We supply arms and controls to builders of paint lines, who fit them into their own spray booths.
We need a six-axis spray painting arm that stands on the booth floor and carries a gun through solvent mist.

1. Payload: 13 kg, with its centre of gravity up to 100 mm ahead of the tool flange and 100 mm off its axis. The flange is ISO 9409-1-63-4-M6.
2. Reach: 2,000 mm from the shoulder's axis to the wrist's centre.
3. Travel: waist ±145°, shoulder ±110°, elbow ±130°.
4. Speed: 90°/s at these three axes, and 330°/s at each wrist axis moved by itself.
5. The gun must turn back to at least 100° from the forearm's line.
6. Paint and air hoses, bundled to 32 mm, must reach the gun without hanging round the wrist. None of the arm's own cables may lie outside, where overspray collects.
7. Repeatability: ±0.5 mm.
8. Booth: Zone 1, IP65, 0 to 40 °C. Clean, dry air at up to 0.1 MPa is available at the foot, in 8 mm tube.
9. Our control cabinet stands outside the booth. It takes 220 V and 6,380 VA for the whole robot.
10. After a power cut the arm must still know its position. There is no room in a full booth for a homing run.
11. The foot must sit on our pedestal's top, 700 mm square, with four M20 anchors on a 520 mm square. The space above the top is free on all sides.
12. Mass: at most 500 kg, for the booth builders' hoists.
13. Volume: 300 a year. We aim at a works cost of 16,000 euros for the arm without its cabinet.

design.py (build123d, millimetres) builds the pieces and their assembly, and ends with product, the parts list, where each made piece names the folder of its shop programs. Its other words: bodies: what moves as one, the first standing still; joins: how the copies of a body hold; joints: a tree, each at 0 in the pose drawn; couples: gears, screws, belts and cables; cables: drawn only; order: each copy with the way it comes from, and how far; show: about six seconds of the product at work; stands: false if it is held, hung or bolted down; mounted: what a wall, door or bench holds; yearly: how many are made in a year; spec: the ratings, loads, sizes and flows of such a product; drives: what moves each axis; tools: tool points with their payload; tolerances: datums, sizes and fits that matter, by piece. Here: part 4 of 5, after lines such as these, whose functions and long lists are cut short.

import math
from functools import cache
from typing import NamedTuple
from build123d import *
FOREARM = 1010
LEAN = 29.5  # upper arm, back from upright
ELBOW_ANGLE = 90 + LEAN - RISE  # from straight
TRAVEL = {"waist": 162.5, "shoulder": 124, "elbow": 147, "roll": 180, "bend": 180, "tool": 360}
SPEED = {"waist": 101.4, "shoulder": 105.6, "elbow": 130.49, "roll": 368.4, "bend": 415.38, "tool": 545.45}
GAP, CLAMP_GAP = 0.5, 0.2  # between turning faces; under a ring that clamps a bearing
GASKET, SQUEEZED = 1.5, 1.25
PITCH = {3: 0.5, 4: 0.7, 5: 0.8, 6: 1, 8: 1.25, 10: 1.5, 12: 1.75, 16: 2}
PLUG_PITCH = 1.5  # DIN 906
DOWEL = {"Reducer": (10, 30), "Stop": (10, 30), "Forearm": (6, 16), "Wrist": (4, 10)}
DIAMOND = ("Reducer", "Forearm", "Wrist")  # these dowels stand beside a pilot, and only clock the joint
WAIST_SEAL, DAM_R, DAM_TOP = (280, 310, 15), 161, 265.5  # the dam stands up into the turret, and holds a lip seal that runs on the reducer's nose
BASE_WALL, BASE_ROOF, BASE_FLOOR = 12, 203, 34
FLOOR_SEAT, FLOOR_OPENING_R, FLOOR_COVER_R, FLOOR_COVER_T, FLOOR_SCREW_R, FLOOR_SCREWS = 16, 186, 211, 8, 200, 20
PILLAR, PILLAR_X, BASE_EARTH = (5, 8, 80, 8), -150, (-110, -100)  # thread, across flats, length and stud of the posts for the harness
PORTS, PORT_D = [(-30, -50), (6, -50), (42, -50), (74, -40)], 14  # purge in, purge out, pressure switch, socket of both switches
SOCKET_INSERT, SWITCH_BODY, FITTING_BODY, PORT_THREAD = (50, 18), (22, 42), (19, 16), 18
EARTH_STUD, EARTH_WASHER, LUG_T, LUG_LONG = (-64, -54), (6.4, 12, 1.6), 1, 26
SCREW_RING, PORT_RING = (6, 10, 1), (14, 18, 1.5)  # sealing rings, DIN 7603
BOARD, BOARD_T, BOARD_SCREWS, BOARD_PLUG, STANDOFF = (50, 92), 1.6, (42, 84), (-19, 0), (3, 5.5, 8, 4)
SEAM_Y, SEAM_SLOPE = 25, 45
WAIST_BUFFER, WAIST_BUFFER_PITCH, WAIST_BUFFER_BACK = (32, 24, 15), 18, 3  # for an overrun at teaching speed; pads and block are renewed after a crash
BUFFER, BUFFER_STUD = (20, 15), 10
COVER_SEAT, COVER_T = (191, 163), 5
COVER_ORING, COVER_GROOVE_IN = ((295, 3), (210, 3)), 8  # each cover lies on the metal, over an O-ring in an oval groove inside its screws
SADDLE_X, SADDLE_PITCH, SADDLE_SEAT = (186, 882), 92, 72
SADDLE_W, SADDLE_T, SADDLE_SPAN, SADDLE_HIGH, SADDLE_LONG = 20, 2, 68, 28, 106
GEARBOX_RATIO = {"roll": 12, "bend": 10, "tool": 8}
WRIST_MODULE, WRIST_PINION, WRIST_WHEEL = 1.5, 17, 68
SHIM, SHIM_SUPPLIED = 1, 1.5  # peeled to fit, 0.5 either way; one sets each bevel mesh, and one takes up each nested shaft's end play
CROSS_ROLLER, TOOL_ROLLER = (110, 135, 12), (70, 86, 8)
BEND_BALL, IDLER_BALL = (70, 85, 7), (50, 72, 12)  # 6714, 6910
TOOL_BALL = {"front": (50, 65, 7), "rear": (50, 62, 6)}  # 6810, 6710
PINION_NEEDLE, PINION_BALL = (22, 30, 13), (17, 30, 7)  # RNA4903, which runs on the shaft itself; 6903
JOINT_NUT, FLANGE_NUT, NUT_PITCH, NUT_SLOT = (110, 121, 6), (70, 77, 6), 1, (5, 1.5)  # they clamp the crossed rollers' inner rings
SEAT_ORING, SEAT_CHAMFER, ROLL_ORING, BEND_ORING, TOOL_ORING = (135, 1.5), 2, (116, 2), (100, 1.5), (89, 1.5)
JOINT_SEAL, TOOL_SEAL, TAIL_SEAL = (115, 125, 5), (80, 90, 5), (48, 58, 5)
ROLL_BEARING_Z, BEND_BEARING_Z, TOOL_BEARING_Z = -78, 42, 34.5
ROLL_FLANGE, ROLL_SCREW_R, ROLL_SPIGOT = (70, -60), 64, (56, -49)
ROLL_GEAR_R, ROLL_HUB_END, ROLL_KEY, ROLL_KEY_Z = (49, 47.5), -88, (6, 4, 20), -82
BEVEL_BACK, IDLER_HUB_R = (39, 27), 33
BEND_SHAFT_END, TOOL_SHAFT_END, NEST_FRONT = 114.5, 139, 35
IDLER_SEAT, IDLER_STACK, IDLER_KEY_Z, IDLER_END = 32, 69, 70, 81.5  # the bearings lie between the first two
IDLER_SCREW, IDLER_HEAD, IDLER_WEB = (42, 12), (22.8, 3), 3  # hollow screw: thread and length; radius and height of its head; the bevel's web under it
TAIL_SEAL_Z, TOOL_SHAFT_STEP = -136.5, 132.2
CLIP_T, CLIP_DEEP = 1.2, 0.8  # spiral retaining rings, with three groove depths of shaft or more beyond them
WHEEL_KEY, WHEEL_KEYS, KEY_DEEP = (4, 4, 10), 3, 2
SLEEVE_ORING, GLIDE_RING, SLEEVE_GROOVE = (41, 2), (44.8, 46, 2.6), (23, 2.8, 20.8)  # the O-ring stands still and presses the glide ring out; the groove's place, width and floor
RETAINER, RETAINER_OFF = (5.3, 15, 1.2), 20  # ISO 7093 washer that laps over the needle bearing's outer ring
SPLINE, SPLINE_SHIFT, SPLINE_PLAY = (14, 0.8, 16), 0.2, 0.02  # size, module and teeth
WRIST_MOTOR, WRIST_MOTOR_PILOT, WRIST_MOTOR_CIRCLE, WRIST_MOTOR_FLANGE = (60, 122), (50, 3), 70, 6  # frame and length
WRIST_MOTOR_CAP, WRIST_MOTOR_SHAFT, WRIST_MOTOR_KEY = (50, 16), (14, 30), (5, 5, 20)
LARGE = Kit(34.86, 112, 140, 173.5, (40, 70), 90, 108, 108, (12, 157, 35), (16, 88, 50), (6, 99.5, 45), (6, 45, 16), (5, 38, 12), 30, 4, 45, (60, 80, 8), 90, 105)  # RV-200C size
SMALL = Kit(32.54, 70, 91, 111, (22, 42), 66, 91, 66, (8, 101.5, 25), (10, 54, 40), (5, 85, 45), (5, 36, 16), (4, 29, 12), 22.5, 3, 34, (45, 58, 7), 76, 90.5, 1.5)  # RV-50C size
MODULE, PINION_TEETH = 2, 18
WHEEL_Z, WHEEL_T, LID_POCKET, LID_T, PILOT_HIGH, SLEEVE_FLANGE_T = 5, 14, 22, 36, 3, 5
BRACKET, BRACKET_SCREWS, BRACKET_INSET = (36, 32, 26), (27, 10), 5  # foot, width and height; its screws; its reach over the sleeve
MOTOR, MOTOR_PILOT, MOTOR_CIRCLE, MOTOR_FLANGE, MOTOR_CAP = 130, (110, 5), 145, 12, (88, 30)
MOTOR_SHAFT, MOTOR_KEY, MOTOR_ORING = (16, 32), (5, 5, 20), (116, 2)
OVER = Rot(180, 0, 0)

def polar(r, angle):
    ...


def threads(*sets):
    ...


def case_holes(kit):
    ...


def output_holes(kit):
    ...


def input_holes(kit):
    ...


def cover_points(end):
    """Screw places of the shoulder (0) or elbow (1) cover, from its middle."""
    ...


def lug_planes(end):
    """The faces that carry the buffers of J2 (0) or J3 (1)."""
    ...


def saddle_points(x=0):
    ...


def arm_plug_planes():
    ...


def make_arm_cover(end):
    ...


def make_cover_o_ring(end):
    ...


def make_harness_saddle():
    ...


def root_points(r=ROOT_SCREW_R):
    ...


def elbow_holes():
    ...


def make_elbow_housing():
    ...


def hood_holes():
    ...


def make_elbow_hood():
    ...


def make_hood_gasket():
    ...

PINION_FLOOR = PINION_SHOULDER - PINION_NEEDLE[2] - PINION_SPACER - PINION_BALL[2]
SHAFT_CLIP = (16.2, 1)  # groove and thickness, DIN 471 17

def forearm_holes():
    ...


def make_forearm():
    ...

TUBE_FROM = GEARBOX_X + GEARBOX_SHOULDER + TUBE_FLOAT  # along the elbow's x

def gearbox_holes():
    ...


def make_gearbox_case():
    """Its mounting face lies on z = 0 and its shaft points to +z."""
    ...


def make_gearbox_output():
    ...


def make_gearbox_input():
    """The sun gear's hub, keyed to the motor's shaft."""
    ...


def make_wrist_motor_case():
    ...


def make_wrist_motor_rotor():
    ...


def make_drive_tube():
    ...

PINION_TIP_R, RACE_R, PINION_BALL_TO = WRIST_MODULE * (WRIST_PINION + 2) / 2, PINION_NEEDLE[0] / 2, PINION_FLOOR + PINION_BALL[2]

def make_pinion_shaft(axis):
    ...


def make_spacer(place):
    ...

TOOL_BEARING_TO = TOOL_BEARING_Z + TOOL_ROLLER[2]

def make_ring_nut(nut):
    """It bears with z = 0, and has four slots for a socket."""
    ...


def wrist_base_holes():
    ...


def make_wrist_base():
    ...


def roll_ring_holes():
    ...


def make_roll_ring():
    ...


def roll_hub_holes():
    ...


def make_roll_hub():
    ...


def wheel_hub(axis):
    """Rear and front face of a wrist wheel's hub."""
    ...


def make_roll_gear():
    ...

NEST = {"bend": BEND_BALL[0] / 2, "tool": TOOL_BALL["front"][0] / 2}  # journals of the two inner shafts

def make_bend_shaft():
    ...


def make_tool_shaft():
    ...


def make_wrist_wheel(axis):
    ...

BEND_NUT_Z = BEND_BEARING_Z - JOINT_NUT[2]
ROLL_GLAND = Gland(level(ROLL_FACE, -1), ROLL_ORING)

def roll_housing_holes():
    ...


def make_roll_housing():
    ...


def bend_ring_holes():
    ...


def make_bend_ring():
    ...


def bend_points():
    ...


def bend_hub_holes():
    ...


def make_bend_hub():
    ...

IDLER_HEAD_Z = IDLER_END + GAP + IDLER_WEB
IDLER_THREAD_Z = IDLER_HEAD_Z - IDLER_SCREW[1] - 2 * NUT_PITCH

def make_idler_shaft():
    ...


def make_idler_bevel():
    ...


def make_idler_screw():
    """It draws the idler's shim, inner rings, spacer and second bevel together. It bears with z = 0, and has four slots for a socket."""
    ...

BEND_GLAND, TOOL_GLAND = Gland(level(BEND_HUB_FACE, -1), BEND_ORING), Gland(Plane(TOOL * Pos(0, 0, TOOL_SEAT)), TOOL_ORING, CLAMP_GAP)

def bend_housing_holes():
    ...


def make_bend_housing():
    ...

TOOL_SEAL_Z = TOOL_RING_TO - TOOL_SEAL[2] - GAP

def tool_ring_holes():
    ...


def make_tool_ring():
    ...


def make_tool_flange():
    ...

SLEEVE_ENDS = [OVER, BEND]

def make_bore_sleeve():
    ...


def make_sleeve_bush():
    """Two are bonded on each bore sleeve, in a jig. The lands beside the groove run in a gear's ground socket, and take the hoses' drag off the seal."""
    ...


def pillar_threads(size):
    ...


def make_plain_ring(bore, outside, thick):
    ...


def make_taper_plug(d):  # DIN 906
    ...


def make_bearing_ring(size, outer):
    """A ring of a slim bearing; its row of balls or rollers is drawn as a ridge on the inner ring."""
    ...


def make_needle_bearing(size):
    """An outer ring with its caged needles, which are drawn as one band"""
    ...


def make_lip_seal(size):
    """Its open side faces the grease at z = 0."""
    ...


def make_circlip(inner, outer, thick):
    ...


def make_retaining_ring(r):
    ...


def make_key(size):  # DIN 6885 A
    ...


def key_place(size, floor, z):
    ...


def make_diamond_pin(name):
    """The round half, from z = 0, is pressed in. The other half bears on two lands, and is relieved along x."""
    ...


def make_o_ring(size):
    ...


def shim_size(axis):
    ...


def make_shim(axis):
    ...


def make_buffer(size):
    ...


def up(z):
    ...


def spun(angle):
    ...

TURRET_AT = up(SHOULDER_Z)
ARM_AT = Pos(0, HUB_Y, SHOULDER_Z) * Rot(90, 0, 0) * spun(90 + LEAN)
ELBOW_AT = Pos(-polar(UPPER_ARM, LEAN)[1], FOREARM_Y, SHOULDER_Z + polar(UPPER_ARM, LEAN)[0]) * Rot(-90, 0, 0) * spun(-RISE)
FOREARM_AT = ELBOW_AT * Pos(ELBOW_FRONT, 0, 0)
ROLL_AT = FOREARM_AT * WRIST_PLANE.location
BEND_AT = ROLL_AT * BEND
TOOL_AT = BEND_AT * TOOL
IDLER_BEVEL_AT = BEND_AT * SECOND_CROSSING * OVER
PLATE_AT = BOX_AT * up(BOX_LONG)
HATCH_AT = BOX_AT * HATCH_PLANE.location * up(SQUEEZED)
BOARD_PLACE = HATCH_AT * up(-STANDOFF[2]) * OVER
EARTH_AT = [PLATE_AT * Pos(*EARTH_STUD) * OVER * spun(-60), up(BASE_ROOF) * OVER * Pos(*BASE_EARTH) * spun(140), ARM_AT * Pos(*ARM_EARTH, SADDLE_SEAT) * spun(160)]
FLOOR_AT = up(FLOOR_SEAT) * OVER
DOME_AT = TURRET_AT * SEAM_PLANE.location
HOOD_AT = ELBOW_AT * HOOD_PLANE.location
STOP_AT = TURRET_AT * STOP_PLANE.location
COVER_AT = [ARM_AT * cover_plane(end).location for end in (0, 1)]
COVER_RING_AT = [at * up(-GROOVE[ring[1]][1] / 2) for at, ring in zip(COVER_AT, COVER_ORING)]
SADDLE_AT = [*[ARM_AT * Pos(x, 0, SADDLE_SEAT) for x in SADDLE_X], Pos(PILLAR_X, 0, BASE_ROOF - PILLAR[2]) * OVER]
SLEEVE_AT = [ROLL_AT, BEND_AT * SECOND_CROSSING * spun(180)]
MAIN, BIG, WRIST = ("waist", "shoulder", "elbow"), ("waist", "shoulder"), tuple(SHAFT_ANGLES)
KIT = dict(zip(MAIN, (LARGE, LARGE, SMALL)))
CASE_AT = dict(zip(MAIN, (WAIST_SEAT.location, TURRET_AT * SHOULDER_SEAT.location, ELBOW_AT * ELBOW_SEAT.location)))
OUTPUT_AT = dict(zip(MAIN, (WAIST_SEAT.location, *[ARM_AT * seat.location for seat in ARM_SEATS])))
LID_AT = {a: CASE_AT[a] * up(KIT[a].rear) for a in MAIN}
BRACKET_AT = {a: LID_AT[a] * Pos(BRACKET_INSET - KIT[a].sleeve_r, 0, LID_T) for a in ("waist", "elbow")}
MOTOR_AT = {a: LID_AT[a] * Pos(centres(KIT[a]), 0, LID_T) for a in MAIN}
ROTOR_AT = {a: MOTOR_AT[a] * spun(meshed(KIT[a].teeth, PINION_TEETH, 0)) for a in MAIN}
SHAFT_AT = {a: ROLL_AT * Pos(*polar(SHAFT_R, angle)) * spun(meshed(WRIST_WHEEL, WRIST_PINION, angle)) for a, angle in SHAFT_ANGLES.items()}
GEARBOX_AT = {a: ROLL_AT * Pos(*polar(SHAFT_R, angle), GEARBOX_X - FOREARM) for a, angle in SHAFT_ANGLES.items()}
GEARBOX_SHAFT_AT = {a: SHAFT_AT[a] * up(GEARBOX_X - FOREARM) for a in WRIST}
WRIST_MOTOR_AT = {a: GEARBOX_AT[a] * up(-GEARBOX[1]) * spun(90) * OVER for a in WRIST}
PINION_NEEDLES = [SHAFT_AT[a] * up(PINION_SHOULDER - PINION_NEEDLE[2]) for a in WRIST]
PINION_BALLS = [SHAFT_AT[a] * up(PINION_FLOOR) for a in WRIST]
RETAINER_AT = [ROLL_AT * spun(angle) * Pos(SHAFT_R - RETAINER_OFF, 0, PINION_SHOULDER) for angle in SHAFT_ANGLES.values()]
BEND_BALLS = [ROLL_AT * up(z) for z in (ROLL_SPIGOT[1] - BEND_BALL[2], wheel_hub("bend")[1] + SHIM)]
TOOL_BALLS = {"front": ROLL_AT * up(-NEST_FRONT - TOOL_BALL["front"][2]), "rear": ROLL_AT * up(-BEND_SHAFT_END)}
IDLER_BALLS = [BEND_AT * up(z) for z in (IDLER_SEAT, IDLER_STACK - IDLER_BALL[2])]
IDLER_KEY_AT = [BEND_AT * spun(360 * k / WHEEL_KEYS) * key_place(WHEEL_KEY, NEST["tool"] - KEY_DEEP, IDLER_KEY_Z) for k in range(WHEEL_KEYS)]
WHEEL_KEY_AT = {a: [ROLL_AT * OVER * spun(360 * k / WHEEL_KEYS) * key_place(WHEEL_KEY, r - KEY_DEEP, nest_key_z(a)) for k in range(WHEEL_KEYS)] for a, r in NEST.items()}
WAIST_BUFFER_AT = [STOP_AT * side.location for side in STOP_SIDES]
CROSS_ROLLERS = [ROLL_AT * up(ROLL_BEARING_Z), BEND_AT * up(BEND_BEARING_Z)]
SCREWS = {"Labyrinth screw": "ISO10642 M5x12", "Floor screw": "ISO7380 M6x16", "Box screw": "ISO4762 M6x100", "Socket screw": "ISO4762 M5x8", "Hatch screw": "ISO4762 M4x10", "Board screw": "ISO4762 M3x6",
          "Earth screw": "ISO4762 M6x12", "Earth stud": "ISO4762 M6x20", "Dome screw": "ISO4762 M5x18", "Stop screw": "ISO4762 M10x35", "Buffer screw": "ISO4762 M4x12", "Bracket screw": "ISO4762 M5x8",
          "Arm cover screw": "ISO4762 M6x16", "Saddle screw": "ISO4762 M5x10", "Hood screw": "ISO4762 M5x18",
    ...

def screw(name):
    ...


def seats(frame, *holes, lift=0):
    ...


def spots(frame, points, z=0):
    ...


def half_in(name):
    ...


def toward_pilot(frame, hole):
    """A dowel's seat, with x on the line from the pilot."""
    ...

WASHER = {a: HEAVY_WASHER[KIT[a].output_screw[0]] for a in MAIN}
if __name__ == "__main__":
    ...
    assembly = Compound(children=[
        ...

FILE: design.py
        COVER_RING_AT[0] * make_cover_o_ring(0),  # Shoulder O-ring-1
        COVER_AT[0] * make_arm_cover(0),  # Shoulder cover-1
        COVER_RING_AT[1] * make_cover_o_ring(1),  # Elbow O-ring-1
        COVER_AT[1] * make_arm_cover(1),  # Elbow cover-1
        *[p * screw("Arm cover screw") for end in (0, 1) for p in spots(COVER_AT[end], cover_points(end), COVER_T)],  # Arm cover screw
        *[p * make_harness_saddle() for p in SADDLE_AT],  # Harness saddle
        *[p * screw("Saddle screw") for at in SADDLE_AT for p in spots(at, saddle_points(), SADDLE_T)],  # Saddle screw
        *[ARM_AT * face.location * make_buffer(BUFFER) for end in (0, 1) for face in lug_planes(end)],  # Arm buffer
        *[ARM_AT * face.location * make_taper_plug(20) for face in arm_plug_planes()],  # Arm plug

        ELBOW_AT * make_elbow_housing(),  # Elbow housing-1
        HOOD_AT * make_hood_gasket(),  # Hood gasket-1
        HOOD_AT * up(SQUEEZED) * make_elbow_hood(),  # Elbow hood-1
        *[p * screw("Hood screw") for p in seats(HOOD_AT, *hood_holes(), lift=SQUEEZED)],  # Hood screw
        GEARBOX_AT["roll"] * make_gearbox_case(),  # Roll gearbox case-1
        GEARBOX_AT["roll"] * spun(90) * make_gearbox_input(),  # Roll gearbox input-1
        GEARBOX_SHAFT_AT["roll"] * make_gearbox_output(),  # Roll gearbox output-1
        GEARBOX_AT["bend"] * make_gearbox_case(),  # Bend gearbox case-1
        GEARBOX_AT["bend"] * spun(90) * make_gearbox_input(),  # Bend gearbox input-1
        GEARBOX_SHAFT_AT["bend"] * make_gearbox_output(),  # Bend gearbox output-1
        GEARBOX_AT["tool"] * make_gearbox_case(),  # Tool gearbox case-1
        GEARBOX_AT["tool"] * spun(90) * make_gearbox_input(),  # Tool gearbox input-1
        GEARBOX_SHAFT_AT["tool"] * make_gearbox_output(),  # Tool gearbox output-1
        *[p * screw("Gearbox screw") for p in seats(ELBOW_AT, elbow_holes()["gearboxes"])],  # Gearbox screw
        *[WRIST_MOTOR_AT[a] * make_wrist_motor_case() for a in WRIST],  # Wrist motor
        *[WRIST_MOTOR_AT[a] * make_wrist_motor_rotor() for a in WRIST],  # Wrist rotor
        *[p * screw("Wrist motor screw") for a in WRIST for p in spots(WRIST_MOTOR_AT[a], gearbox_holes()[1].points, WRIST_MOTOR_FLANGE)],  # Wrist motor screw
        *[SHAFT_AT[a] * up(TUBE_FROM - FOREARM) * make_drive_tube() for a in WRIST],  # Drive tube

        FOREARM_AT * make_forearm(),  # Forearm-1
        *[p * screw("Forearm screw") for p in seats(FOREARM_AT, forearm_holes()["root"])],  # Forearm screw
        toward_pilot(FOREARM_AT, forearm_holes()["dowel"]) * half_in("Forearm") * make_diamond_pin("Forearm"),  # Forearm dowel-1
        FOREARM_AT * forearm_holes()["plug"].plane.location * make_taper_plug(12),  # Collar plug-1
        ROLL_AT * up(TAIL_SEAL_Z + TAIL_SEAL[2]) * OVER * make_lip_seal(TAIL_SEAL),  # Tail seal-1
        SHAFT_AT["roll"] * make_pinion_shaft("roll"),  # Roll pinion shaft-1
        SHAFT_AT["bend"] * make_pinion_shaft("bend"),  # Bend pinion shaft-1
        SHAFT_AT["tool"] * make_pinion_shaft("tool"),  # Tool pinion shaft-1
        *[p * make_needle_bearing(PINION_NEEDLE) for p in PINION_NEEDLES],  # Needle bearing
        *[p * make_bearing_ring(PINION_BALL, False) for p in PINION_BALLS],  # Pinion bearing inner ring
        *[p * make_bearing_ring(PINION_BALL, True) for p in PINION_BALLS],  # Pinion bearing outer ring
        *[SHAFT_AT[a] * up(PINION_BALL_TO) * make_spacer("outer") for a in WRIST],  # Outer spacer
        *[SHAFT_AT[a] * up(PINION_FLOOR - SHAFT_CLIP[1]) * make_circlip(SHAFT_CLIP[0], 20.8, SHAFT_CLIP[1]) for a in WRIST],  # Shaft circlip
        *[p * make_plain_ring(*RETAINER) for p in RETAINER_AT],  # Retainer washer
        *[p * up(RETAINER[2]) * screw("Retainer screw") for p in RETAINER_AT],  # Retainer screw

        ROLL_AT * make_wrist_base(),  # Wrist base-1
        *[p * screw("Wrist base screw") for p in seats(ROLL_AT, wrist_base_holes()[0])],  # Wrist base screw
        ROLL_AT * make_roll_ring(),  # Roll ring-1
        *[p * screw("Roll ring screw") for p in seats(ROLL_AT, roll_ring_holes()[0])],  # Roll ring screw
        ROLL_AT * make_roll_hub(),  # Roll hub-1
        ROLL_AT * make_roll_gear(),  # Roll gear-1
        ROLL_AT * key_place(ROLL_KEY, ROLL_GEAR_R[1] - KEY_DEEP, ROLL_KEY_Z) * make_key(ROLL_KEY),  # Roll key-1
        *[p * screw("Roll hub screw") for p in seats(ROLL_AT, roll_hub_holes()[0])],  # Roll hub screw
        ROLL_AT * make_roll_housing(),  # Roll housing-1
        ROLL_AT * ROLL_GLAND.place() * make_o_ring(ROLL_ORING),  # Roll O-ring-1
        *[toward_pilot(*at) * OVER * half_in("Wrist") * make_diamond_pin("Wrist") for at in ((ROLL_AT, roll_hub_holes()[1]), (BEND_AT, bend_hub_holes()[1]))],  # Wrist dowel
        ROLL_AT * OVER * make_bend_shaft(),  # Bend shaft-1
        ROLL_AT * make_wrist_wheel("bend"),  # Bend wheel-1
        ROLL_AT * OVER * make_tool_shaft(),  # Tool shaft-1
        ROLL_AT * make_wrist_wheel("tool"),  # Tool wheel-1
        *[p * make_key(WHEEL_KEY) for p in WHEEL_KEY_AT["bend"] + WHEEL_KEY_AT["tool"] + IDLER_KEY_AT],  # Wheel key
        *[p * make_shim("bend") for p in (ROLL_AT * up(ROLL_SPIGOT[1]), ROLL_AT * up(wheel_hub("bend")[1]), TOOL_AT * up(TOOL_BEARING_TO))],  # Large shim
        *[p * make_shim("tool") for p in (ROLL_AT * up(-NEST_FRONT), ROLL_AT * up(wheel_hub("tool")[1]), BEND_AT * up(IDLER_SEAT - SHIM))],  # Small shim
        ROLL_AT * up(wheel_hub("bend")[0] - CLIP_T) * make_retaining_ring(NEST["bend"]),  # Bend wheel circlip-1
        ROLL_AT * up(wheel_hub("tool")[0] - CLIP_T) * make_retaining_ring(NEST["tool"]),  # Tool wheel circlip-1
        *[p * make_bearing_ring(CROSS_ROLLER, False) for p in CROSS_ROLLERS],  # Joint bearing inner ring
        *[p * make_bearing_ring(CROSS_ROLLER, True) for p in CROSS_ROLLERS],  # Joint bearing outer ring
        *[p * OVER * make_ring_nut(JOINT_NUT) for p in CROSS_ROLLERS],  # Joint nut
        *[p * up(CROSS_ROLLER[2] - 0.4 * SEAT_ORING[1]) * make_o_ring(SEAT_ORING) for p in CROSS_ROLLERS],  # Joint O-ring
        *[p * up(CROSS_ROLLER[2] + GAP) * make_lip_seal(JOINT_SEAL) for p in CROSS_ROLLERS],  # Joint seal
        *[p * make_bearing_ring(BEND_BALL, False) for p in BEND_BALLS],  # Bend shaft bearing inner ring
        *[p * make_bearing_ring(BEND_BALL, True) for p in BEND_BALLS],  # Bend shaft bearing outer ring
        TOOL_BALLS["front"] * make_bearing_ring(TOOL_BALL["front"], False),  # Front tool bearing inner ring-1
        TOOL_BALLS["front"] * make_bearing_ring(TOOL_BALL["front"], True),  # Front tool bearing outer ring-1
        TOOL_BALLS["rear"] * make_bearing_ring(TOOL_BALL["rear"], False),  # Rear tool bearing inner ring-1
        TOOL_BALLS["rear"] * make_bearing_ring(TOOL_BALL["rear"], True),  # Rear tool bearing outer ring-1
        *[p * make_bearing_ring(IDLER_BALL, False) for p in IDLER_BALLS],  # Idler bearing inner ring
        *[p * make_bearing_ring(IDLER_BALL, True) for p in IDLER_BALLS],  # Idler bearing outer ring
        *[p * make_bore_sleeve() for p in SLEEVE_AT],  # Bore sleeve
        *[p * end * make_sleeve_bush() for p in SLEEVE_AT for end in SLEEVE_ENDS],  # Sleeve bush
        *[p * end * up(SLEEVE_GROOVE[0]) * make_o_ring(SLEEVE_ORING) for p in SLEEVE_AT for end in SLEEVE_ENDS],  # Sleeve O-ring
        *[p * end * up(SLEEVE_GROOVE[0] - GLIDE_RING[2] / 2) * make_plain_ring(*GLIDE_RING) for p in SLEEVE_AT for end in SLEEVE_ENDS],  # Glide ring
        BEND_AT * make_bend_ring(),  # Bend ring-1
        *[p * screw("Bend ring screw") for p in seats(BEND_AT, bend_ring_holes()[0])],  # Bend ring screw
        BEND_AT * make_bend_hub(),  # Bend hub-1
        BEND_AT * make_idler_shaft(),  # Idler shaft-1
        IDLER_BEVEL_AT * make_idler_bevel(),  # Idler bevel-1
        IDLER_BALLS[0] * up(IDLER_BALL[2]) * make_spacer("idler"),  # Idler spacer-1
        BEND_AT * up(IDLER_HEAD_Z) * make_idler_screw(),  # Idler screw-1
        BEND_AT * make_bend_housing(),  # Bend housing-1
        BEND_AT * BEND_GLAND.place() * make_o_ring(BEND_ORING),  # Bend O-ring-1
        BEND_AT * TOOL_GLAND.place() * make_o_ring(TOOL_ORING),  # Tool O-ring-1
        *[p * screw("Bend hub screw") for p in seats(BEND_AT, bend_housing_holes()["hub"])],  # Bend hub screw
        *[p * make_taper_plug(12) for p in seats(ROLL_AT, roll_housing_holes()["plug"]) + seats(BEND_AT, bend_housing_holes()["plug"])],  # Wrist plug
        TOOL_AT * make_tool_flange(),  # Tool flange-1
        TOOL_AT * up(TOOL_BEARING_Z) * make_bearing_ring(TOOL_ROLLER, False),  # Flange bearing inner ring-1
        TOOL_AT * up(TOOL_BEARING_Z) * make_bearing_ring(TOOL_ROLLER, True),  # Flange bearing outer ring-1
        TOOL_AT * up(TOOL_BEARING_Z) * OVER * make_ring_nut(FLANGE_NUT),  # Flange nut-1
        TOOL_AT * make_tool_ring(),  # Tool ring-1
        TOOL_AT * up(TOOL_SEAL_Z) * make_lip_seal(TOOL_SEAL),  # Flange seal-1
        *[p * screw("Tool ring screw") for p in seats(TOOL_AT, tool_ring_holes()[0])],  # Tool ring screw
    ])


# ================================================================ product
RED, BLACK, STEEL, DARK = "#ee1c25 paint", "#262626 paint", "ground steel", "blackened steel"
IRON, A356, AL, MILD, GEAR_STEEL, C45, NBR = "ductile iron", "aluminium A356", "aluminium 6061-T6", "mild steel S235", "case-hardening steel 16MnCr5", "steel C45", "rubber NBR"
# The foundry delivers the A356 castings in T6. Bare metal faces that have no O-ring, and close the purged room or a grease room, are laid in anaerobic flange sealant
MADE = {
    "Base": (IRON, BLACK), "Labyrinth ring": ("stainless steel 304", "stainless steel"), "Floor cover": (AL, BLACK), "Cable box": (MILD, BLACK), "Connector plate": (MILD, BLACK), "Battery board": ("FR4", "green"),
    "Turret": (IRON, RED), "Turret cover": (A356, RED), "Stop block": (C45, DARK), "Upper arm": (A356, RED), "Shoulder cover": (AL, BLACK), "Elbow cover": (AL, BLACK), "Harness saddle": (MILD, "zinc steel"),
    "Harness bracket": (MILD, "zinc steel"),
    "Elbow housing": (A356, RED), "Elbow hood": (A356, RED), "Forearm": (A356, RED), "Wrist base": (AL, RED), "Roll housing": (A356, RED), "Bend housing": (A356, RED),
    "Large gear case": (AL, "aluminium"), "Small gear case": (AL, "aluminium"), "Large cable sleeve": (C45, STEEL), "Small cable sleeve": (C45, STEEL),
    "Drive tube": ("alloy steel 42CrMo4", DARK), "Idler spacer": (C45, "bright steel"), "Outer spacer": (C45, "bright steel"), "Roll hub": (C45, STEEL), "Bore sleeve": ("PA12", "white plastic"),
    **{name: (C45, DARK) for name in ("Roll ring", "Bend ring", "Tool ring")},
    **{name: (GEAR_STEEL, DARK) for name in ("Bend hub", "Tool flange")},
    **{name: (GEAR_STEEL, STEEL) for name in ("Large centre wheel", "Small centre wheel", "Motor pinion", "Roll pinion shaft", "Bend pinion shaft", "Tool pinion shaft", "Roll gear", "Bend shaft", "Tool shaft",
                                              "Bend wheel", "Tool wheel", "Idler shaft", "Idler bevel")},
    **{f"{name} gasket": (NBR, "black rubber") for name in ("Floor", "Box", "Turret", "Hood", "Hatch")},
    "Battery hatch": (MILD, BLACK), "Joint nut": (C45, "bright steel"), "Flange nut": (C45, "bright steel"), "Idler screw": (C45, "bright steel"), "Sleeve bush": ("phosphor bronze", "bronze"),
}
MOTORS = {"waist": (1.8, 5.7, 8, 10500), "shoulder": (3.1, 10, 16, 13500), "elbow": (1.5, 4.8, 8, 9000), "wrist": (0.4, 1.27, 1.3, 1800)}  # kW, N m, brake's N m, grams
EFFICIENCY, OVERLOAD = 0.85, 2.5
RATIO = {**{a: KIT[a].ratio * KIT[a].teeth / PINION_TEETH for a in MAIN}, **{a: GEARBOX_RATIO[a] * WRIST_WHEEL / WRIST_PINION for a in WRIST}}
REDUCER_TORQUE = {"waist": 1960, "shoulder": 1960, "elbow": 490}  # rated N m of each size class, which bears 2.5 times that at start and stop; the J3 drive's current is limited to it
TORQUE = {a: min(int(EFFICIENCY * RATIO[a] * MOTORS[a if a in MAIN else "wrist"][1]), REDUCER_TORQUE.get(a, math.inf)) for a in RATIO}


def bought(name, material, finish, grams, holes=(), **more):
    return {"bought": name, "material": material, "finish": finish, "grams": round(grams, 1), **({"threads": threads(*holes)} if holes else {}), **more}


def stud(d, pitch, z0, z1):
    return [{"male": True, "d": d, "pitch": pitch, "from": [0, 0, z0], "to": [0, 0, z1]}]


def nut_seat(nut, face, start):
    return stud(nut[0], NUT_PITCH, start, face - NUT_PITCH)


def nut_thread(nut, z0, z1):
    return [{**stud(nut[0], NUT_PITCH, z0, z1)[0], "male": False}]

# The three ring nuts and the idler's screw are set with thread lock.
FINE_THREADS = {"Roll hub": nut_seat(JOINT_NUT, ROLL_BEARING_Z, ROLL_HUB_END), "Bend hub": nut_seat(JOINT_NUT, BEND_BEARING_Z, BEND_NUT_Z), "Tool flange": nut_seat(FLANGE_NUT, TOOL_BEARING_Z, BEVEL_BACK[1]),
                "Idler screw": nut_seat(IDLER_SCREW, -NUT_PITCH, -IDLER_SCREW[1]), "Idler shaft": nut_thread(IDLER_SCREW, IDLER_END, IDLER_THREAD_Z),
                "Joint nut": nut_thread(JOINT_NUT, 0, JOINT_NUT[2]), "Flange nut": nut_thread(FLANGE_NUT, 0, FLANGE_NUT[2])}


def sizes(size):
    return " x ".join(str(v) for v in size)


def bearing(piece, name, grams):
    return {f"{piece} {ring} ring": bought(name, "bearing steel", STEEL, grams * share) for ring, share in (("inner", 0.45), ("outer", 0.55))}


def reducer(size, kit, name, grams):
    # A closed unit of that size class, with its own input bearing and seals, and screw circles to order
    name = f"hollow cycloidal reducer {name} size, ratio {kit.ratio}"
    return {f"{size} reducer {part}": bought(name, "steel", STEEL, grams * share, holes(kit)) for part, share, holes in (("case", 0.565, case_holes), ("output", 0.4, output_holes), ("input", 0.035, input_holes))}


def motor(axis):
    # Flange, pilot and screw circle are the frame's standard; the 130 frame's shaft end is ordered at 16 for the pinion
    kw, torque, brake, grams = MOTORS[axis]
    frame, shaft = (MOTOR, MOTOR_SHAFT) if axis in MAIN else (WRIST_MOTOR[0], WRIST_MOTOR_SHAFT)
    name = f"AC servo motor 220 V {kw} kW, {torque} N m, 3000 rpm, with 24 V holding brake {brake} N m and multi-turn absolute encoder, thermal protector in the winding, frame {frame}, sealed and keyed shaft {sizes(shaft)}"
    return {f"{axis.title()} motor": bought(name, "aluminium", "black paint", 0.72 * grams), f"{axis.title()} rotor": bought(name, "steel", STEEL, 0.28 * grams)}


def gearbox(axis):
    name = f"planetary gearbox size 60, ratio {GEARBOX_RATIO[axis]}, hardened splined shaft DIN 5480 W{sizes(SPLINE)}"
    return {f"{axis.title()} gearbox case": bought(name, "steel", "black paint", 750, gearbox_holes()),
            **{f"{axis.title()} gearbox {part}": bought(name, "steel", STEEL, 175) for part in ("input", "output")}}


def seal(size, grams):
    return bought(f"rotary shaft seal {sizes(size)}, type A, FKM", "rubber FKM", "black rubber", grams)


def circlip(name, grams):
    return bought(name, "spring steel", "blackened spring steel", grams, flexible=True)


def spiral_ring(r):
    return circlip(f"spiral shaft circlip {2 * r:g} x {CLIP_T}, groove {2 * (r - CLIP_DEEP):g} x {CLIP_T + 0.1:g}", 0.23 * r)


def taper_plug(d):
    return bought(f"taper screw plug DIN906 M{d}x{PLUG_PITCH}, steel, hexagon socket {d // 2}", MILD, "zinc steel", 0.048 * d * d, threads=stud(d, PLUG_PITCH, 0, -10))


def buffer(size):
    return bought(f"polyurethane stop buffer {sizes(size)} with M6 stud", "polyurethane rubber", "#b8862b rubber", 0.03 * size[0] * size[1], threads=stud(6, 1, 0, -BUFFER_STUD))


def port_unit(name, grams):
    return bought(name, "brass", "nickel", grams, threads=stud(PORT_D, 1, 0, PORT_THREAD))


def pillar(size, material, finish):
    d, across, long, tail = size
    return bought(f"male-female hexagon standoff M{d} x {long} + {tail}, {across} across flats, {material}, set with thread lock", material, finish, 0.0066 * across**2 * long,
                  threads=threads(*pillar_threads(size)) + stud(d, PITCH[d], 0, -tail))


def sealing_ring(size):
    return bought(f"flat sealing ring DIN 7603 {sizes(size)}, copper", "copper", "copper", 0.007 * (size[1]**2 - size[0]**2) * size[2])


def parallel_key(size):
    return bought(f"parallel key DIN6885 A {sizes(size)}, steel C45", C45, "bright steel", 0.0074 * math.prod(size))


def dowel(name):
    d, long = DOWEL[name]
    sold = f"diamond locating pin {d} x {long}, shank m6, head f7, hardened steel" if name in DIAMOND else f"hardened dowel pin {d} m6 x {long}, steel, ISO 8734"
    return bought(sold, "hardened steel", STEEL, (0.005 if name in DIAMOND else 0.006) * d**2 * long)


def o_ring(size):  # FKM
    return {"bought": f"ORING {size[0]}x{size[1]}", "material": "rubber FKM"}


def flat_ring(name, size, material="steel", finish="zinc steel", density=7.85, **more):
    return bought(name.format(sizes(size)), material, finish, density * math.pi / 4000 * (size[1]**2 - size[0]**2) * size[2], **more)


def stainless(size):  # grade A2
    return {"bought": size, "material": "stainless steel 304", "finish": "stainless steel"}


COVER_SCREWS = ["Earth stud", *[f"{name} screw" for name in ("Labyrinth", "Floor", "Box", "Socket", "Hatch", "Earth", "Board", "Dome", "Arm cover", "Hood")]]
BOUGHT = {
    # The thread lock also seals holes that are tapped through; steel screws are of class 12.9, in zinc flake.
    **{name: stainless(f"{size} thread lock") if name in COVER_SCREWS else {"bought": f"{size} thread lock", "finish": "zinc steel"} for name, size in SCREWS.items()},
    **reducer("Large", LARGE, "RV-200C", 55600), **reducer("Small", SMALL, "RV-50C", 14600),
    **{name: piece for axis in MOTORS for name, piece in motor(axis).items()}, **{name: piece for axis in WRIST for name, piece in gearbox(axis).items()},
    **bearing("Joint bearing", f"crossed roller bearing {sizes(CROSS_ROLLER)}, split outer ring, 24.1 kN", 400), **bearing("Flange bearing", f"crossed roller bearing {sizes(TOOL_ROLLER)}, split outer ring, 9.8 kN", 100),
    **bearing("Bend shaft bearing", f"thin section bearing 6714, {sizes(BEND_BALL)}, radial, 6.1 kN", 70), **bearing("Idler bearing", f"ball bearing 6910, {sizes(IDLER_BALL)}, 14.5 kN", 130),
    **bearing("Front tool bearing", f"thin section bearing 6810, {sizes(TOOL_BALL['front'])}, radial, 6.1 kN", 52),
    **bearing("Rear tool bearing", f"thin section bearing 6710, {sizes(TOOL_BALL['rear'])}, radial, 3.1 kN", 36),
    "Needle bearing": bought(f"needle roller bearing RNA4903 without inner ring, {sizes(PINION_NEEDLE)}, 11 kN", "bearing steel", STEEL, 22),
    **bearing("Pinion bearing", f"ball bearing 6903-2RS, {sizes(PINION_BALL)}, sealed on both sides, 4.6 kN", 18),
    "Large sleeve seal": seal(LARGE.seal, 39), "Small sleeve seal": seal(SMALL.seal, 16), "Joint seal": seal(JOINT_SEAL, 22), "Flange seal": seal(TOOL_SEAL, 15), "Tail seal": seal(TAIL_SEAL, 9),
    "Waist seal": seal(WAIST_SEAL, 380),
    **{f"{name} O-ring": o_ring(size) for name, size in (("Sleeve", SLEEVE_ORING), ("Motor", MOTOR_ORING), ("Joint", SEAT_ORING), ("Roll", ROLL_ORING), ("Bend", BEND_ORING), ("Tool", TOOL_ORING))},
    **{f"{name} O-ring": bought(f"O-ring {sizes(size)}, FKM 70, laid in an oval groove", "rubber FKM", "black rubber", 0.042 * size[0]) for name, size in zip(("Shoulder", "Elbow"), COVER_ORING)},
    "Glide ring": flat_ring("rotary glide ring {}, carbon-filled PTFE, for an O-ring groove", GLIDE_RING, "PTFE", "black plastic", 2.1, flexible=True),
    "Shaft circlip": circlip("shaft circlip DIN 471 17 x 1, groove 16.2 x 1.1", 0.8), "Bend wheel circlip": spiral_ring(NEST["bend"]), "Tool wheel circlip": spiral_ring(NEST["tool"]),
    **{f"{size} shim": flat_ring(f"laminated steel shim ring, supplied {SHIM_SUPPLIED} thick and peeled to fit in leaves of 0.025, nominally {{}}", shim_size(a), finish="bright steel")
       for size, a in (("Large", "bend"), ("Small", "tool"))},
    **{f"{size} output washer": flat_ring("heavy washer DIN 7349 {}, hardened steel", WASHER[a]) for size, a in (("Large", "waist"), ("Small", "elbow"))},
    "Retainer washer": flat_ring("large washer ISO 7093 {}, steel", RETAINER), **{f"{name} dowel": dowel(name) for name in ("Stop", *DIAMOND)},
    "Motor key": parallel_key(MOTOR_KEY), "Wheel key": parallel_key(WHEEL_KEY), "Roll key": parallel_key(ROLL_KEY),
    **{f"{name} plug": taper_plug(12) for name in ("Turret", "Grease", "Collar", "Wrist")}, "Arm plug": taper_plug(20), "Arm buffer": buffer(BUFFER),
    "Waist buffer": bought(f"polyurethane stop pad {sizes(WAIST_BUFFER)} on a steel back, with two counterbored holes for M4", "polyurethane rubber", "#b8862b rubber", 27),
    "Power socket": bought("flameproof Ex de panel socket, flange 70, 9 poles 60 A, 21 poles 13 A and earth, 500 V, IP66 with its flange seal, keyed, coupling nut locked by a screw", "aluminium", "grey paint", 420),
    "Signal socket": bought("flameproof Ex de panel socket, flange 70, 55 poles, 50 V 5 A, IP66 with its flange seal, keyed, coupling nut locked by a screw", "aluminium", "grey paint", 380),
    "Switch socket": port_unit("blue panel socket for intrinsically safe circuits, M14x1, 4 poles, 30 V, IP67, keyed", 30),
    "Purge inlet": port_unit("bulkhead push-in pneumatic fitting M14x1, 8 mm tube, 10 bar", 35),
    "Flow switch": port_unit("purge outlet relief valve with flow switch, M14x1, intrinsically safe 8 V", 95),
    "Pressure switch": port_unit("differential pressure switch 0.5 to 100 mbar, M14x1, intrinsically safe 8 V", 95),
    "Port nut": stainless(f"ISO4035 M{PORT_D}x1"), "Earth nut": stainless("ISO4032 M6"),
    "Earth washer": bought(f"serrated contact washer for M6, {sizes(EARTH_WASHER)}", "stainless steel 304", "stainless steel", 1),
    "Earth terminal": bought("insulated earth lug for an M6 stud, 4 mm2", "copper, tinned", "tin", 2),
    "Standoff": pillar(STANDOFF, "brass", "brass"), "Harness post": pillar(PILLAR, "steel", "zinc steel"), "Screw sealing ring": sealing_ring(SCREW_RING), "Port sealing ring": sealing_ring(PORT_RING),
}


def copies(name, count=1, batch=0):
    return [f"{name}-{batch * count + k + 1}" for k in range(count)]


def one(*names):
    return [f"{name}-1" for name in names]


def of(axis, name, count=1):
    """The copies of a kit's piece that belong to one main joint."""
    return copies(f"{'Small' if axis == 'elbow' else 'Large'} {name}", count, axis == "shoulder")


def each(axis, name, count=1):
    """The copies of a piece that all three main joints, or all three wrist drives, have."""
    return copies(name, count, (MAIN if axis in MAIN else WRIST).index(axis))


def named(axis, *names):
    return one(*[f"{axis.title()} {name}" for name in names])


def rings(name, k):
    return [f"{name} {ring} ring-{k}" for ring in ("inner", "outer")]


def housing_side(a):
    return (dowels(a)[0] + of(a, "reducer case") + of(a, "case screw", 12) + of(a, "gear case") + of(a, "lid screw", 6) + of(a, "sleeve seal") + each(a, "Grease plug", 2)
            + each(a, "Motor O-ring") + named(a, "motor") + each(a, "Motor screw", 4))


def bracket(a):
    """The harness bracket of J1 or J3, and its screws."""
    k = list(BRACKET_AT).index(a)
    return copies("Harness bracket", 1, k), copies("Bracket screw", 2, k)


def earth_point(k):
    return [f"Earth washer-{k + 1}", f"Earth terminal-{k + 1}", f"Earth screw-{k}" if k else "Earth stud-1"]


def dowels(a):
    """In the reducer's case, and in its output flange."""
    return [[name] for name in each(a, "Reducer dowel", 2)]


def output_side(a):
    return dowels(a)[1] + of(a, "output washer", 9) + of(a, "reducer output") + of(a, "output screw", 9) + of(a, "cable sleeve") + of(a, "sleeve screw", 4)


BODIES = {
    "base": one("Base"),
    "turret": one("Turret", "Turret gasket", "Turret cover", "Turret plug", "Stop block") + copies("Dome screw", 12) + copies("Stop screw", 2) + one("Stop dowel") + copies("Waist buffer", 2) + copies("Buffer screw", 4)
    + housing_side("waist") + housing_side("shoulder") + sum(bracket("waist"), []),
    "upper arm": one("Upper arm", "Shoulder O-ring", "Shoulder cover", "Elbow O-ring", "Elbow cover") + copies("Arm cover screw", 14) + copies("Harness saddle", 2) + copies("Saddle screw", 4)
    + copies("Arm buffer", 4) + copies("Arm plug", 2) + earth_point(2) + output_side("shoulder") + output_side("elbow"),
    "forearm": one("Elbow housing", "Hood gasket", "Elbow hood", "Forearm", "Collar plug", "Tail seal", "Wrist base", "Roll ring", "Joint bearing outer ring", "Joint seal") + housing_side("elbow") + sum(bracket("elbow"), [])
    + copies("Hood screw", 10) + copies("Forearm screw", 11) + copies("Gearbox screw", 12) + copies("Wrist motor", 3) + copies("Wrist motor screw", 12) + [c for a in WRIST for c in named(a, "gearbox case")]
    + [c for name in ("Needle bearing", "Pinion bearing outer ring", "Outer spacer", "Retainer washer", "Retainer screw") for c in copies(name, 3)]
    + one("Forearm dowel", "Joint O-ring") + copies("Wrist base screw", 6) + copies("Roll ring screw", 12),
    "roll housing": one("Roll housing", "Roll hub", "Roll gear", "Roll key", "Roll O-ring", "Wrist dowel", "Joint bearing inner ring", "Joint nut", "Bore sleeve", "Wrist plug", "Bend ring")
    + ["Joint bearing outer ring-2", "Joint seal-2", "Joint O-ring-2"]
    + copies("Roll hub screw", 12) + copies("Bend shaft bearing outer ring", 2) + copies("Sleeve bush", 2) + copies("Sleeve O-ring", 2) + copies("Glide ring", 2) + copies("Bend ring screw", 6),
    "bend housing": one("Bend housing", "Bend hub", "Bend O-ring", "Tool O-ring", "Tool ring", "Flange seal", "Flange bearing outer ring")
    + ["Joint bearing inner ring-2", "Joint nut-2", "Wrist dowel-2", "Bore sleeve-2", "Wrist plug-2"]
    + copies("Bend hub screw", 11) + copies("Idler bearing outer ring", 2) + copies("Sleeve bush", 2, 1) + copies("Sleeve O-ring", 2, 1) + copies("Glide ring", 2, 1) + copies("Tool ring screw", 8),
    "flange": one("Tool flange", "Flange bearing inner ring", "Flange nut") + ["Large shim-3"],
    "bend shaft": one("Bend shaft", "Bend wheel", "Bend wheel circlip", "Front tool bearing outer ring", "Rear tool bearing outer ring") + copies("Wheel key", WHEEL_KEYS) + copies("Large shim", 2)
    + copies("Bend shaft bearing inner ring", 2),
    "tool shaft": one("Tool shaft", "Tool wheel", "Tool wheel circlip", "Front tool bearing inner ring", "Rear tool bearing inner ring") + copies("Wheel key", WHEEL_KEYS, 1) + copies("Small shim", 2),
    "idler": one("Idler shaft", "Idler bevel", "Idler spacer", "Idler screw") + ["Small shim-3"] + copies("Wheel key", WHEEL_KEYS, 2) + copies("Idler bearing inner ring", 2),
    **{f"{a} wheel": of(a, "reducer input") + of(a, "centre wheel") + of(a, "wheel screw", 6) for a in MAIN},
    **{f"{a} rotor": named(a, "rotor") + each(a, "Motor key") + each(a, "Motor pinion") + each(a, "Pinion set screw") for a in MAIN},
    **{f"{a} pinion": named(a, "pinion shaft", "gearbox output")
       + [c for name in ("Pinion bearing inner ring", "Drive tube", "Shaft circlip") for c in each(a, name)] for a in WRIST},
    **{f"{a} rotor": named(a, "gearbox input") + each(a, "Wrist rotor") for a in WRIST},
}


def point(frame):
    return list(frame.position)


def way(frame, sign=1):
    return list(Plane(frame).z_dir * sign)


def hinge(name, on, moves, frame, drawn=None):
    travel = {} if drawn is None else {"range": [-TRAVEL[name] - drawn, TRAVEL[name] - drawn]}
    return {"name": name, "type": "hinge", "on": on, "moves": moves, "at": point(frame), "axis": way(frame), **travel}


HOUSING = dict(zip(MAIN, ("turret", "turret", "forearm")))
JOINTS = [
    hinge("waist", "base", "turret", CASE_AT["waist"], 0), hinge("shoulder", "turret", "upper arm", CASE_AT["shoulder"], -LEAN), hinge("elbow", "upper arm", "forearm", CASE_AT["elbow"], ELBOW_ANGLE),
    hinge("roll", "forearm", "roll housing", ROLL_AT, 0), hinge("bend", "roll housing", "bend housing", BEND_AT, 0), hinge("tool", "bend housing", "flange", TOOL_AT, 0),
    hinge("bend shaft", "roll housing", "bend shaft", ROLL_AT), hinge("tool shaft", "bend shaft", "tool shaft", ROLL_AT), hinge("idler", "bend housing", "idler", BEND_AT),
    *[hinge(f"{a} {part}", HOUSING[a], f"{a} {part}", frame[a]) for a in MAIN for part, frame in (("wheel", CASE_AT), ("rotor", MOTOR_AT))],
    *[hinge(f"{a} {part}", "forearm", f"{a} {part}", SHAFT_AT[a]) for a in WRIST for part in ("pinion", "rotor")],
]


def couple(follows, drive, ratio, between, **more):
    return {"follows": follows, "drive": drive, "ratio": ratio, "between": between, **more}


# The wrist is a differential. The J5 motor turns 40 x (J4 + J5) and the J6 motor 32 x (J4 + J5 + J6), and the controller holds these sums to the motors' speed.
# Each couple gives the share of its own joint
WHEEL_JOINT = {"roll": "roll", "bend": "bend shaft", "tool": "tool shaft"}
COUPLES = [
    *[couple(f"{a} wheel", a, KIT[a].ratio * (1 if a == "shoulder" else -1), of(a, "reducer input") + of(a, "reducer output"), unit=True) for a in MAIN],
    *[couple(f"{a} rotor", f"{a} wheel", -KIT[a].teeth / PINION_TEETH, each(a, "Motor pinion") + of(a, "centre wheel")) for a in MAIN],
    couple("bend shaft", "bend", 1, one("Bend shaft", "Bend hub")), couple("idler", "tool", 1, one("Idler bevel", "Tool flange")), couple("tool shaft", "idler", 1, one("Tool shaft", "Idler shaft")),
    *[couple(f"{a} pinion", WHEEL_JOINT[a], -WRIST_WHEEL / WRIST_PINION, named(a, "pinion shaft", "gear" if a == "roll" else "wheel")) for a in WRIST],
    *[couple(f"{a} rotor", f"{a} pinion", GEARBOX_RATIO[a], named(a, "gearbox input", "gearbox output"), unit=True) for a in WRIST],
]
DRIVES = [{"joint": a, "by": named(a, "motor", "rotor") if a in MAIN else each(a, "Wrist motor") + each(a, "Wrist rotor"), "rated": TORQUE[a], "peak": OVERLOAD * TORQUE[a], "speed": SPEED[a], "brake": True,
           **({"with": WRIST[WRIST.index(a) - 1]} if a in WRIST[1:] else {})} for a in TORQUE]
JOINS = [
    [*one("Connector plate", "Cable box"), "weld"], [*one("Roll gear", "Roll hub"), "press"],
    *[[*named(a, "wheel", "shaft"), "press"] for a in NEST], *[[*each(a, "Drive tube"), *named(a, "pinion shaft"), "press"] for a in WRIST],
    *[[*pin, *of(a, part), "press"] for a in MAIN for pin, part in zip(dowels(a), ("reducer case", "reducer output"))],
    [*one("Stop dowel", "Stop block"), "press"], [*one("Forearm dowel", "Forearm"), "press"], [*one("Wrist dowel", "Roll housing"), "press"], ["Wrist dowel-2", "Bend housing-1", "press"],
    *[[bush, f"Bore sleeve-{k + 1}", "glue"] for k in (0, 1) for bush in copies("Sleeve bush", 2, k)],
    *[[*of(a, "sleeve seal"), *of(a, "gear case"), "press"] for a in MAIN],
    [*one("Waist seal", "Base"), "press"], [*one("Tail seal", "Forearm"), "press"], [*one("Joint seal", "Roll ring"), "press"], ["Joint seal-2", "Bend ring-1", "press"], [*one("Flange seal", "Tool ring"), "press"],
]


def put(what, frame=None, travel=60, sign=1):
    return {"put": what, **({"from": way(frame, sign), "travel": travel} if frame else {})}


def put_along(what, frame, *moves):
    """The moves lead from the piece's place outward, in the frame's axes."""
    return {"put": what, "path": [list(Plane(frame).from_local_coords(move) - frame.position) for move in moves]}


def group(name, *steps):
    return {"group": name, "steps": list(steps)}


ACROSS = Rot(0, 90, 0)  # turns a frame's z to its x


def reducer_steps(a):
    at = CASE_AT[a]
    return [group(f"{a} reducer", put(of(a, "reducer case") + of(a, "reducer output") + of(a, "reducer input")), put(of(a, "centre wheel"), at), put(of(a, "wheel screw", 6), at),
                  put(of(a, "cable sleeve"), at, 200, -1), put(of(a, "sleeve screw", 4), at, 30, -1), put(dowels(a)[0], at, 30), put(dowels(a)[1], at, 30, -1)),
            put([f"@{a} reducer"], at, 200, -1), put(of(a, "case screw", 12), at, 80, -1)]


def output_steps(a, travel):
    return [put(of(a, name, 9), OUTPUT_AT[a], travel, -1) for name in ("output washer", "output screw")]


def gear_case_steps(a, frame, *moves):
    return [group(f"{a} gear case", put(of(a, "gear case")), put(of(a, "sleeve seal"), LID_AT[a], 20), put(each(a, "Grease plug", 2), LID_AT[a], 20), put(each(a, "Motor O-ring"), LID_AT[a], 20)),
            put_along([f"@{a} gear case"], frame, *moves), put(of(a, "lid screw", 6), LID_AT[a], 50)]


def bracket_steps(a):
    return [put(names, LID_AT[a], 30) for names in bracket(a)]


def earth_steps(k, travel):
    return [put([name], EARTH_AT[k], travel) for name in earth_point(k)]


def motor_steps(a, frame, *moves):
    at = ROTOR_AT[a]
    return [group(f"{a} motor", put(named(a, "motor", "rotor")), put(each(a, "Motor key"), at * ACROSS, 20), put(each(a, "Motor pinion"), at, 40, -1), put(each(a, "Pinion set screw"), at * spun(90) * ACROSS, 20)),
            put_along([f"@{a} motor"], frame, *moves), put(each(a, "Motor screw", 4), at, 30)]


def wrist_drive_steps(a):
    return [group(f"{a} drive", put(named(a, "gearbox case", "gearbox input", "gearbox output")), put(each(a, "Wrist motor") + each(a, "Wrist rotor"), ROLL_AT, 40, -1),
                  put(each(a, "Wrist motor screw", 4), ROLL_AT, 130, -1)),
            put_along([f"@{a} drive"], ELBOW_AT, (-90, 0, 0), (0, 0, 300)), put(each(a, "Gearbox screw", 4), ROLL_AT, 40)]


def pinion_steps(a):
    """Pinion, bearings and tube go in as one, from the collar; the washer slides in under the pinion."""
    k = WRIST.index(a)
    return [group(f"{a} pinion", put(named(a, "pinion shaft")), put(each(a, "Needle bearing"), ROLL_AT, 110, -1), put(each(a, "Outer spacer"), ROLL_AT, 100, -1),
                  put(rings("Pinion bearing", k + 1), ROLL_AT, 50, -1), put(each(a, "Shaft circlip"), ROLL_AT, 40, -1), put(each(a, "Drive tube"), ROLL_AT, 40, -1)),
            put([f"@{a} pinion"], ROLL_AT, 740), put_along(each(a, "Retainer washer"), RETAINER_AT[k], (0, 0, 4), (-3, 0, 0), (0, 0, 60)), put(each(a, "Retainer screw"), ROLL_AT, 70)]


def key_steps(batch, places):
    return [put_along([key], at, (0, 0, 2.5), (40, 0, 0)) for key, at in zip(copies("Wheel key", WHEEL_KEYS, batch), places)]


def wheel_steps(a, shim):
    """The keys go in behind the shim, and the wheel, warmed to 120 C, goes on over them."""
    return [put([shim], ROLL_AT, 50, -1), *key_steps(list(NEST).index(a), WHEEL_KEY_AT[a]), put(named(a, "wheel"), ROLL_AT, 50, -1), put(named(a, "wheel circlip"), ROLL_AT, 40, -1)]


def one_by_one(names, places, travel=20):
    return [put([name], place, travel) for name, place in zip(names, places)]


def cover_steps(gasket, cover, screws, frame, travel=60):
    return [put(one(gasket), frame, travel), put(one(cover), frame, travel), put(screws, frame, travel)]


def sleeve_steps(k, frame):
    ends = [SLEEVE_AT[k] * end for end in SLEEVE_ENDS]
    return [group(f"bore sleeve {k + 1}", put(copies("Bore sleeve", 1, k)), *[step for name in ("Sleeve bush", "Sleeve O-ring", "Glide ring") for step in one_by_one(copies(name, 2, k), ends, 10)]),
            put([f"@bore sleeve {k + 1}"], frame, 100)]


def screws_beside(names, points, frame, lift, overhung):
    """A ring of screws round a bent housing: those that it overhangs come in from the side."""
    return [put([n for n, p in zip(names, points) if not overhung(p[0])], frame, 160), *[put_along([n], frame, (0, 0, lift), (*p, 0)) for n, p in zip(names, points) if overhung(p[0])]]


OVERHUNG = ["Roll ring screw-1", "Roll ring screw-12"]  # dropped into the ring first, and tightened with J4 turned
BEND_STEPS = group(
    "bend joint", put(one("Bend hub")),
    group("bend ring", put(one("Bend ring")), put(["Joint seal-2"], BEND_AT, 20), put(copies("Bend ring screw", 6), BEND_AT, 20)), put(["@bend ring"], BEND_AT, 60, -1),
    put(rings("Joint bearing", 2), BEND_AT, 40, -1), put(["Joint nut-2"], BEND_AT, 30, -1), put(rings("Idler bearing", 1), BEND_AT, 30, -1), put(["Small shim-3"], BEND_AT, 30, -1), put(one("Idler shaft"), BEND_AT, 80, -1),
    put(one("Idler spacer"), BEND_AT, 50), put(rings("Idler bearing", 2), BEND_AT, 30), *key_steps(2, IDLER_KEY_AT), put(one("Idler bevel"), BEND_AT, 30), put(one("Idler screw"), BEND_AT, 40))
# Each mesh shim is peeled to the mounting distances measured on its gears and seats. Both meshes in the roll housing are tried while the wheels are off and the hub's screws lie open.
ROLL_STEPS = group(
    "roll joint", put(one("Roll hub")), group("roll gear", put(one("Roll gear")), put(one("Roll key"), ROLL_AT * ACROSS, 20)), put(["@roll gear"], ROLL_AT, 60, -1),
    put(rings("Bend shaft bearing", 1), ROLL_AT, 20), put(one("Large shim"), ROLL_AT, 20), put(one("Bend shaft"), ROLL_AT, 100), put(rings("Bend shaft bearing", 2), ROLL_AT, 40, -1),
    put(rings("Front tool bearing", 1), ROLL_AT, 30), put(one("Small shim"), ROLL_AT, 30), put(one("Tool shaft"), ROLL_AT, 130), put(rings("Rear tool bearing", 1), ROLL_AT, 50, -1),
    *sleeve_steps(0, ROLL_AT), group("roll housing", put(one("Roll housing")), put(one("Roll O-ring", "Wrist dowel"), ROLL_AT, 20, -1)), put(["@roll housing"], ROLL_AT, 120), put(copies("Roll hub screw", 12), ROLL_AT, 90, -1),
    put(["Joint O-ring-2"], BEND_AT, 20), BEND_STEPS, put(["@bend joint"], BEND_AT, 80), *wheel_steps("bend", "Large shim-2"), *wheel_steps("tool", "Small shim-2"),
    group("roll ring", put(one("Roll ring")), put(["Joint seal-1"], ROLL_AT, 20), put(OVERHUNG, ROLL_AT, 30)), put(["@roll ring"], ROLL_AT, 100, -1),
    put(rings("Joint bearing", 1), ROLL_AT, 80, -1), put(["Joint nut-1"], ROLL_AT, 70, -1))
# The wrist is built on the loose forearm, whose pinions are turned by their tubes until the wheels slide in. Each tube is then turned to its gearbox's spline, and the forearm goes on.
FOREARM_STEPS = group(
    "forearm", put(one("Forearm")), put(one("Forearm dowel"), ROLL_AT, 20, -1), put(one("Tail seal"), ROLL_AT), *[step for a in WRIST for step in pinion_steps(a)],
    put(one("Collar plug"), FOREARM_AT * forearm_holes()["plug"].plane.location, 20), put(one("Wrist base"), ROLL_AT), put(copies("Wrist base screw", 6), ROLL_AT), put(["Joint O-ring-1"], ROLL_AT, 20),
    ROLL_STEPS, put(["@roll joint"], ROLL_AT, 110), *screws_beside(copies("Roll ring screw", 12)[1:-1], roll_ring_holes()[0].points[1:-1], ROLL_AT, 24.3, lambda x: x > 0), *sleeve_steps(1, BEND_AT),
    group("bend housing", put(one("Bend housing")), put(["Bend O-ring-1", "Wrist dowel-2"], BEND_AT, 20, -1), put(one("Tool O-ring"), TOOL_AT, 20)), put(["@bend housing"], BEND_AT, 100),
    *screws_beside(copies("Bend hub screw", 11), bend_points(), BEND_AT, 11, lambda x: x < 1),
    group("flange", put(one("Tool flange")), put(["Large shim-3"], TOOL_AT, 40, -1), put(rings("Flange bearing", 1), TOOL_AT, 40, -1), put(one("Flange nut"), TOOL_AT, 30, -1)), put(["@flange"], TOOL_AT),
    group("tool ring", put(one("Tool ring")), put(one("Flange seal"), TOOL_AT, 20)), put(["@tool ring"], TOOL_AT), put(copies("Tool ring screw", 8), TOOL_AT),
    *one_by_one(copies("Wrist plug", 2), seats(ROLL_AT, roll_housing_holes()["plug"]) + seats(BEND_AT, bend_housing_holes()["plug"])))
OUT_OF_TURRET = (0, *polar(450, SEAM_SLOPE))
ORDER = [
    put(one("Base")), put(one("Waist seal"), TURRET_AT), put(one("Labyrinth ring"), TURRET_AT), put(copies("Labyrinth screw", 6), TURRET_AT),
    *earth_steps(1, 40), put(copies("Harness post", 2), FLOOR_AT, 30), put(["Harness saddle-3"], FLOOR_AT, 30), put(copies("Saddle screw", 2, 2), FLOOR_AT, 30),
    group("turret", put(one("Turret")), *reducer_steps("waist"), *reducer_steps("shoulder"),
          *gear_case_steps("waist", TURRET_AT, (0, 0, 40), (0, 30, 30), (0, 0, 60), OUT_OF_TURRET), *gear_case_steps("shoulder", TURRET_AT, (0, 40, 0), (0, 20, 20), (0, 60, 0), OUT_OF_TURRET),
          *bracket_steps("waist"), *motor_steps("waist", TURRET_AT, (0, 0, 40), OUT_OF_TURRET), *motor_steps("shoulder", TURRET_AT, (0, 40, 0), OUT_OF_TURRET),
          put(one("Turret plug"), STOP_AT),
          group("stop", put(one("Stop block")), put(one("Stop dowel"), STOP_AT, 30, -1), *one_by_one(copies("Waist buffer", 2), WAIST_BUFFER_AT),
                *[put(copies("Buffer screw", 2, k), at, 30) for k, at in enumerate(WAIST_BUFFER_AT)]),
          put(["@stop"], STOP_AT), put(copies("Stop screw", 2), STOP_AT)),
    put(["@turret"], TURRET_AT, 100), *output_steps("waist", 260),
    group("upper arm", put(one("Upper arm")), *one_by_one(copies("Arm buffer", 4) + copies("Arm plug", 2), [ARM_AT * face.location for face in lug_planes(0) + lug_planes(1) + arm_plug_planes()])),
    put(["@upper arm"], ARM_AT, 100), *output_steps("shoulder", 200),
    group("elbow", put(one("Elbow housing")), *reducer_steps("elbow"), *gear_case_steps("elbow", ELBOW_AT, (0, 0, 40), (20, 0, 0), (0, 0, 250)), *bracket_steps("elbow"),
          *[step for a in WRIST[::-1] for step in wrist_drive_steps(a)], *motor_steps("elbow", ELBOW_AT, (0, 0, 250))),
    put(["@elbow"], ELBOW_AT, 100), *output_steps("elbow", 180),
    FOREARM_STEPS, put(["@forearm"], ROLL_AT), *[put_along([name], FOREARM_AT, (28, 0, 0), (0, *p)) for name, p in zip(copies("Forearm screw", 11), root_points())],
    put(copies("Harness saddle", 2), ARM_AT, 140), put(copies("Saddle screw", 4), ARM_AT, 140), *earth_steps(2, 140),
    group("cable box", put(one("Connector plate")), put(one("Cable box"), PLATE_AT, 40, -1), put(one("Power socket", "Signal socket"), PLATE_AT), put(copies("Socket screw", 8), PLATE_AT),
          put(copies("Port sealing ring", 4), PLATE_AT, 110, -1), put(one("Purge inlet", "Flow switch", "Pressure switch", "Switch socket"), PLATE_AT, 110, -1), put(copies("Port nut", 4), PLATE_AT),
          *earth_steps(0, 110), put(one("Earth nut"), PLATE_AT)),
    put(one("Box gasket"), PLATE_AT), put(["@cable box"], PLATE_AT), put(copies("Screw sealing ring", 4), PLATE_AT), put(copies("Box screw", 4), PLATE_AT, 110),
    group("hatch", put(one("Battery hatch")), put(copies("Standoff", 4), BOARD_PLACE, 20), put(one("Battery board"), BOARD_PLACE, 20), put(copies("Board screw", 4), BOARD_PLACE, 20)),
    put(one("Hatch gasket"), HATCH_AT, 20), put(["@hatch"], HATCH_AT), put(copies("Hatch screw", 6), HATCH_AT, 30),
    *cover_steps("Floor gasket", "Floor cover", copies("Floor screw", FLOOR_SCREWS), FLOOR_AT), *cover_steps("Turret gasket", "Turret cover", copies("Dome screw", 12), DOME_AT, 220),
    *cover_steps("Shoulder O-ring", "Shoulder cover", copies("Arm cover screw", 8), ARM_AT), *cover_steps("Elbow O-ring", "Elbow cover", copies("Arm cover screw", 14)[8:], ARM_AT),
    *cover_steps("Hood gasket", "Elbow hood", copies("Hood screw", 10), HOOD_AT, 200),
]


def station(body, frame, at, ahead, across=None):
    """A place on a cable's way; with across, a section of the whole harness."""
    return body, frame * (Plane(at, across, ahead) if across else Plane(at, z_dir=ahead)).location


X, Y, Z = Vector(1, 0, 0), Vector(0, 1, 0), Vector(0, 0, 1)
UNDER_SADDLE = SADDLE_HIGH / 2 - 1
SADDLE_Z = SADDLE_SEAT + UNDER_SADDLE
UNDER_WAIST = up(BASE_ROOF - PILLAR[2] - UNDER_SADDLE)
# The harness is tied to the base's saddle, the J1 bracket, the shoulder's saddle and the J3 bracket; its low-friction sheath and its ties are not drawn
# It lies untwisted with J1 at zero. A free loop in the base makes 1 m between the first two ties, so J1 twists it by 160 degrees a metre at most.
WAIST_LOOP = [((-180, 0), 0), ((-135, 0), 0), ((-55, -60), -50), ((40, -112), 0), ((140, -10), 90), ((140, 70), 90), ((70, 142), 180), ((0, 72), 270)]  # place and heading
LOWER_HARNESS = [*[station("base", UNDER_WAIST, (*at, 0), (*polar(1, heading), 0), (*polar(1, heading + 90), 0)) for at, heading in WAIST_LOOP], station("base", UNDER_WAIST, (0, 0, 76), Z, X),
                 station("base", CASE_AT["waist"], (0, 0, 0), Z, X), station("turret", LID_AT["waist"], (0, 0, LID_T + BRACKET[2]), Z, X)]
# It lies untwisted with J2 upright and J3 straight. A free loop between the turret's motors makes 0.86 m from the J1 bracket to the shoulder's saddle, for 144 degrees a metre at J2.
# It passes freely under the second saddle, so J3 twists the 0.96 m up to its bracket by 153 degrees a metre.
SHOULDER_LOOP = [((62, -18), 0), ((124, 44), 90), ((62, 106), 180), ((-12, 53), 240)]  # place in y and z, and heading
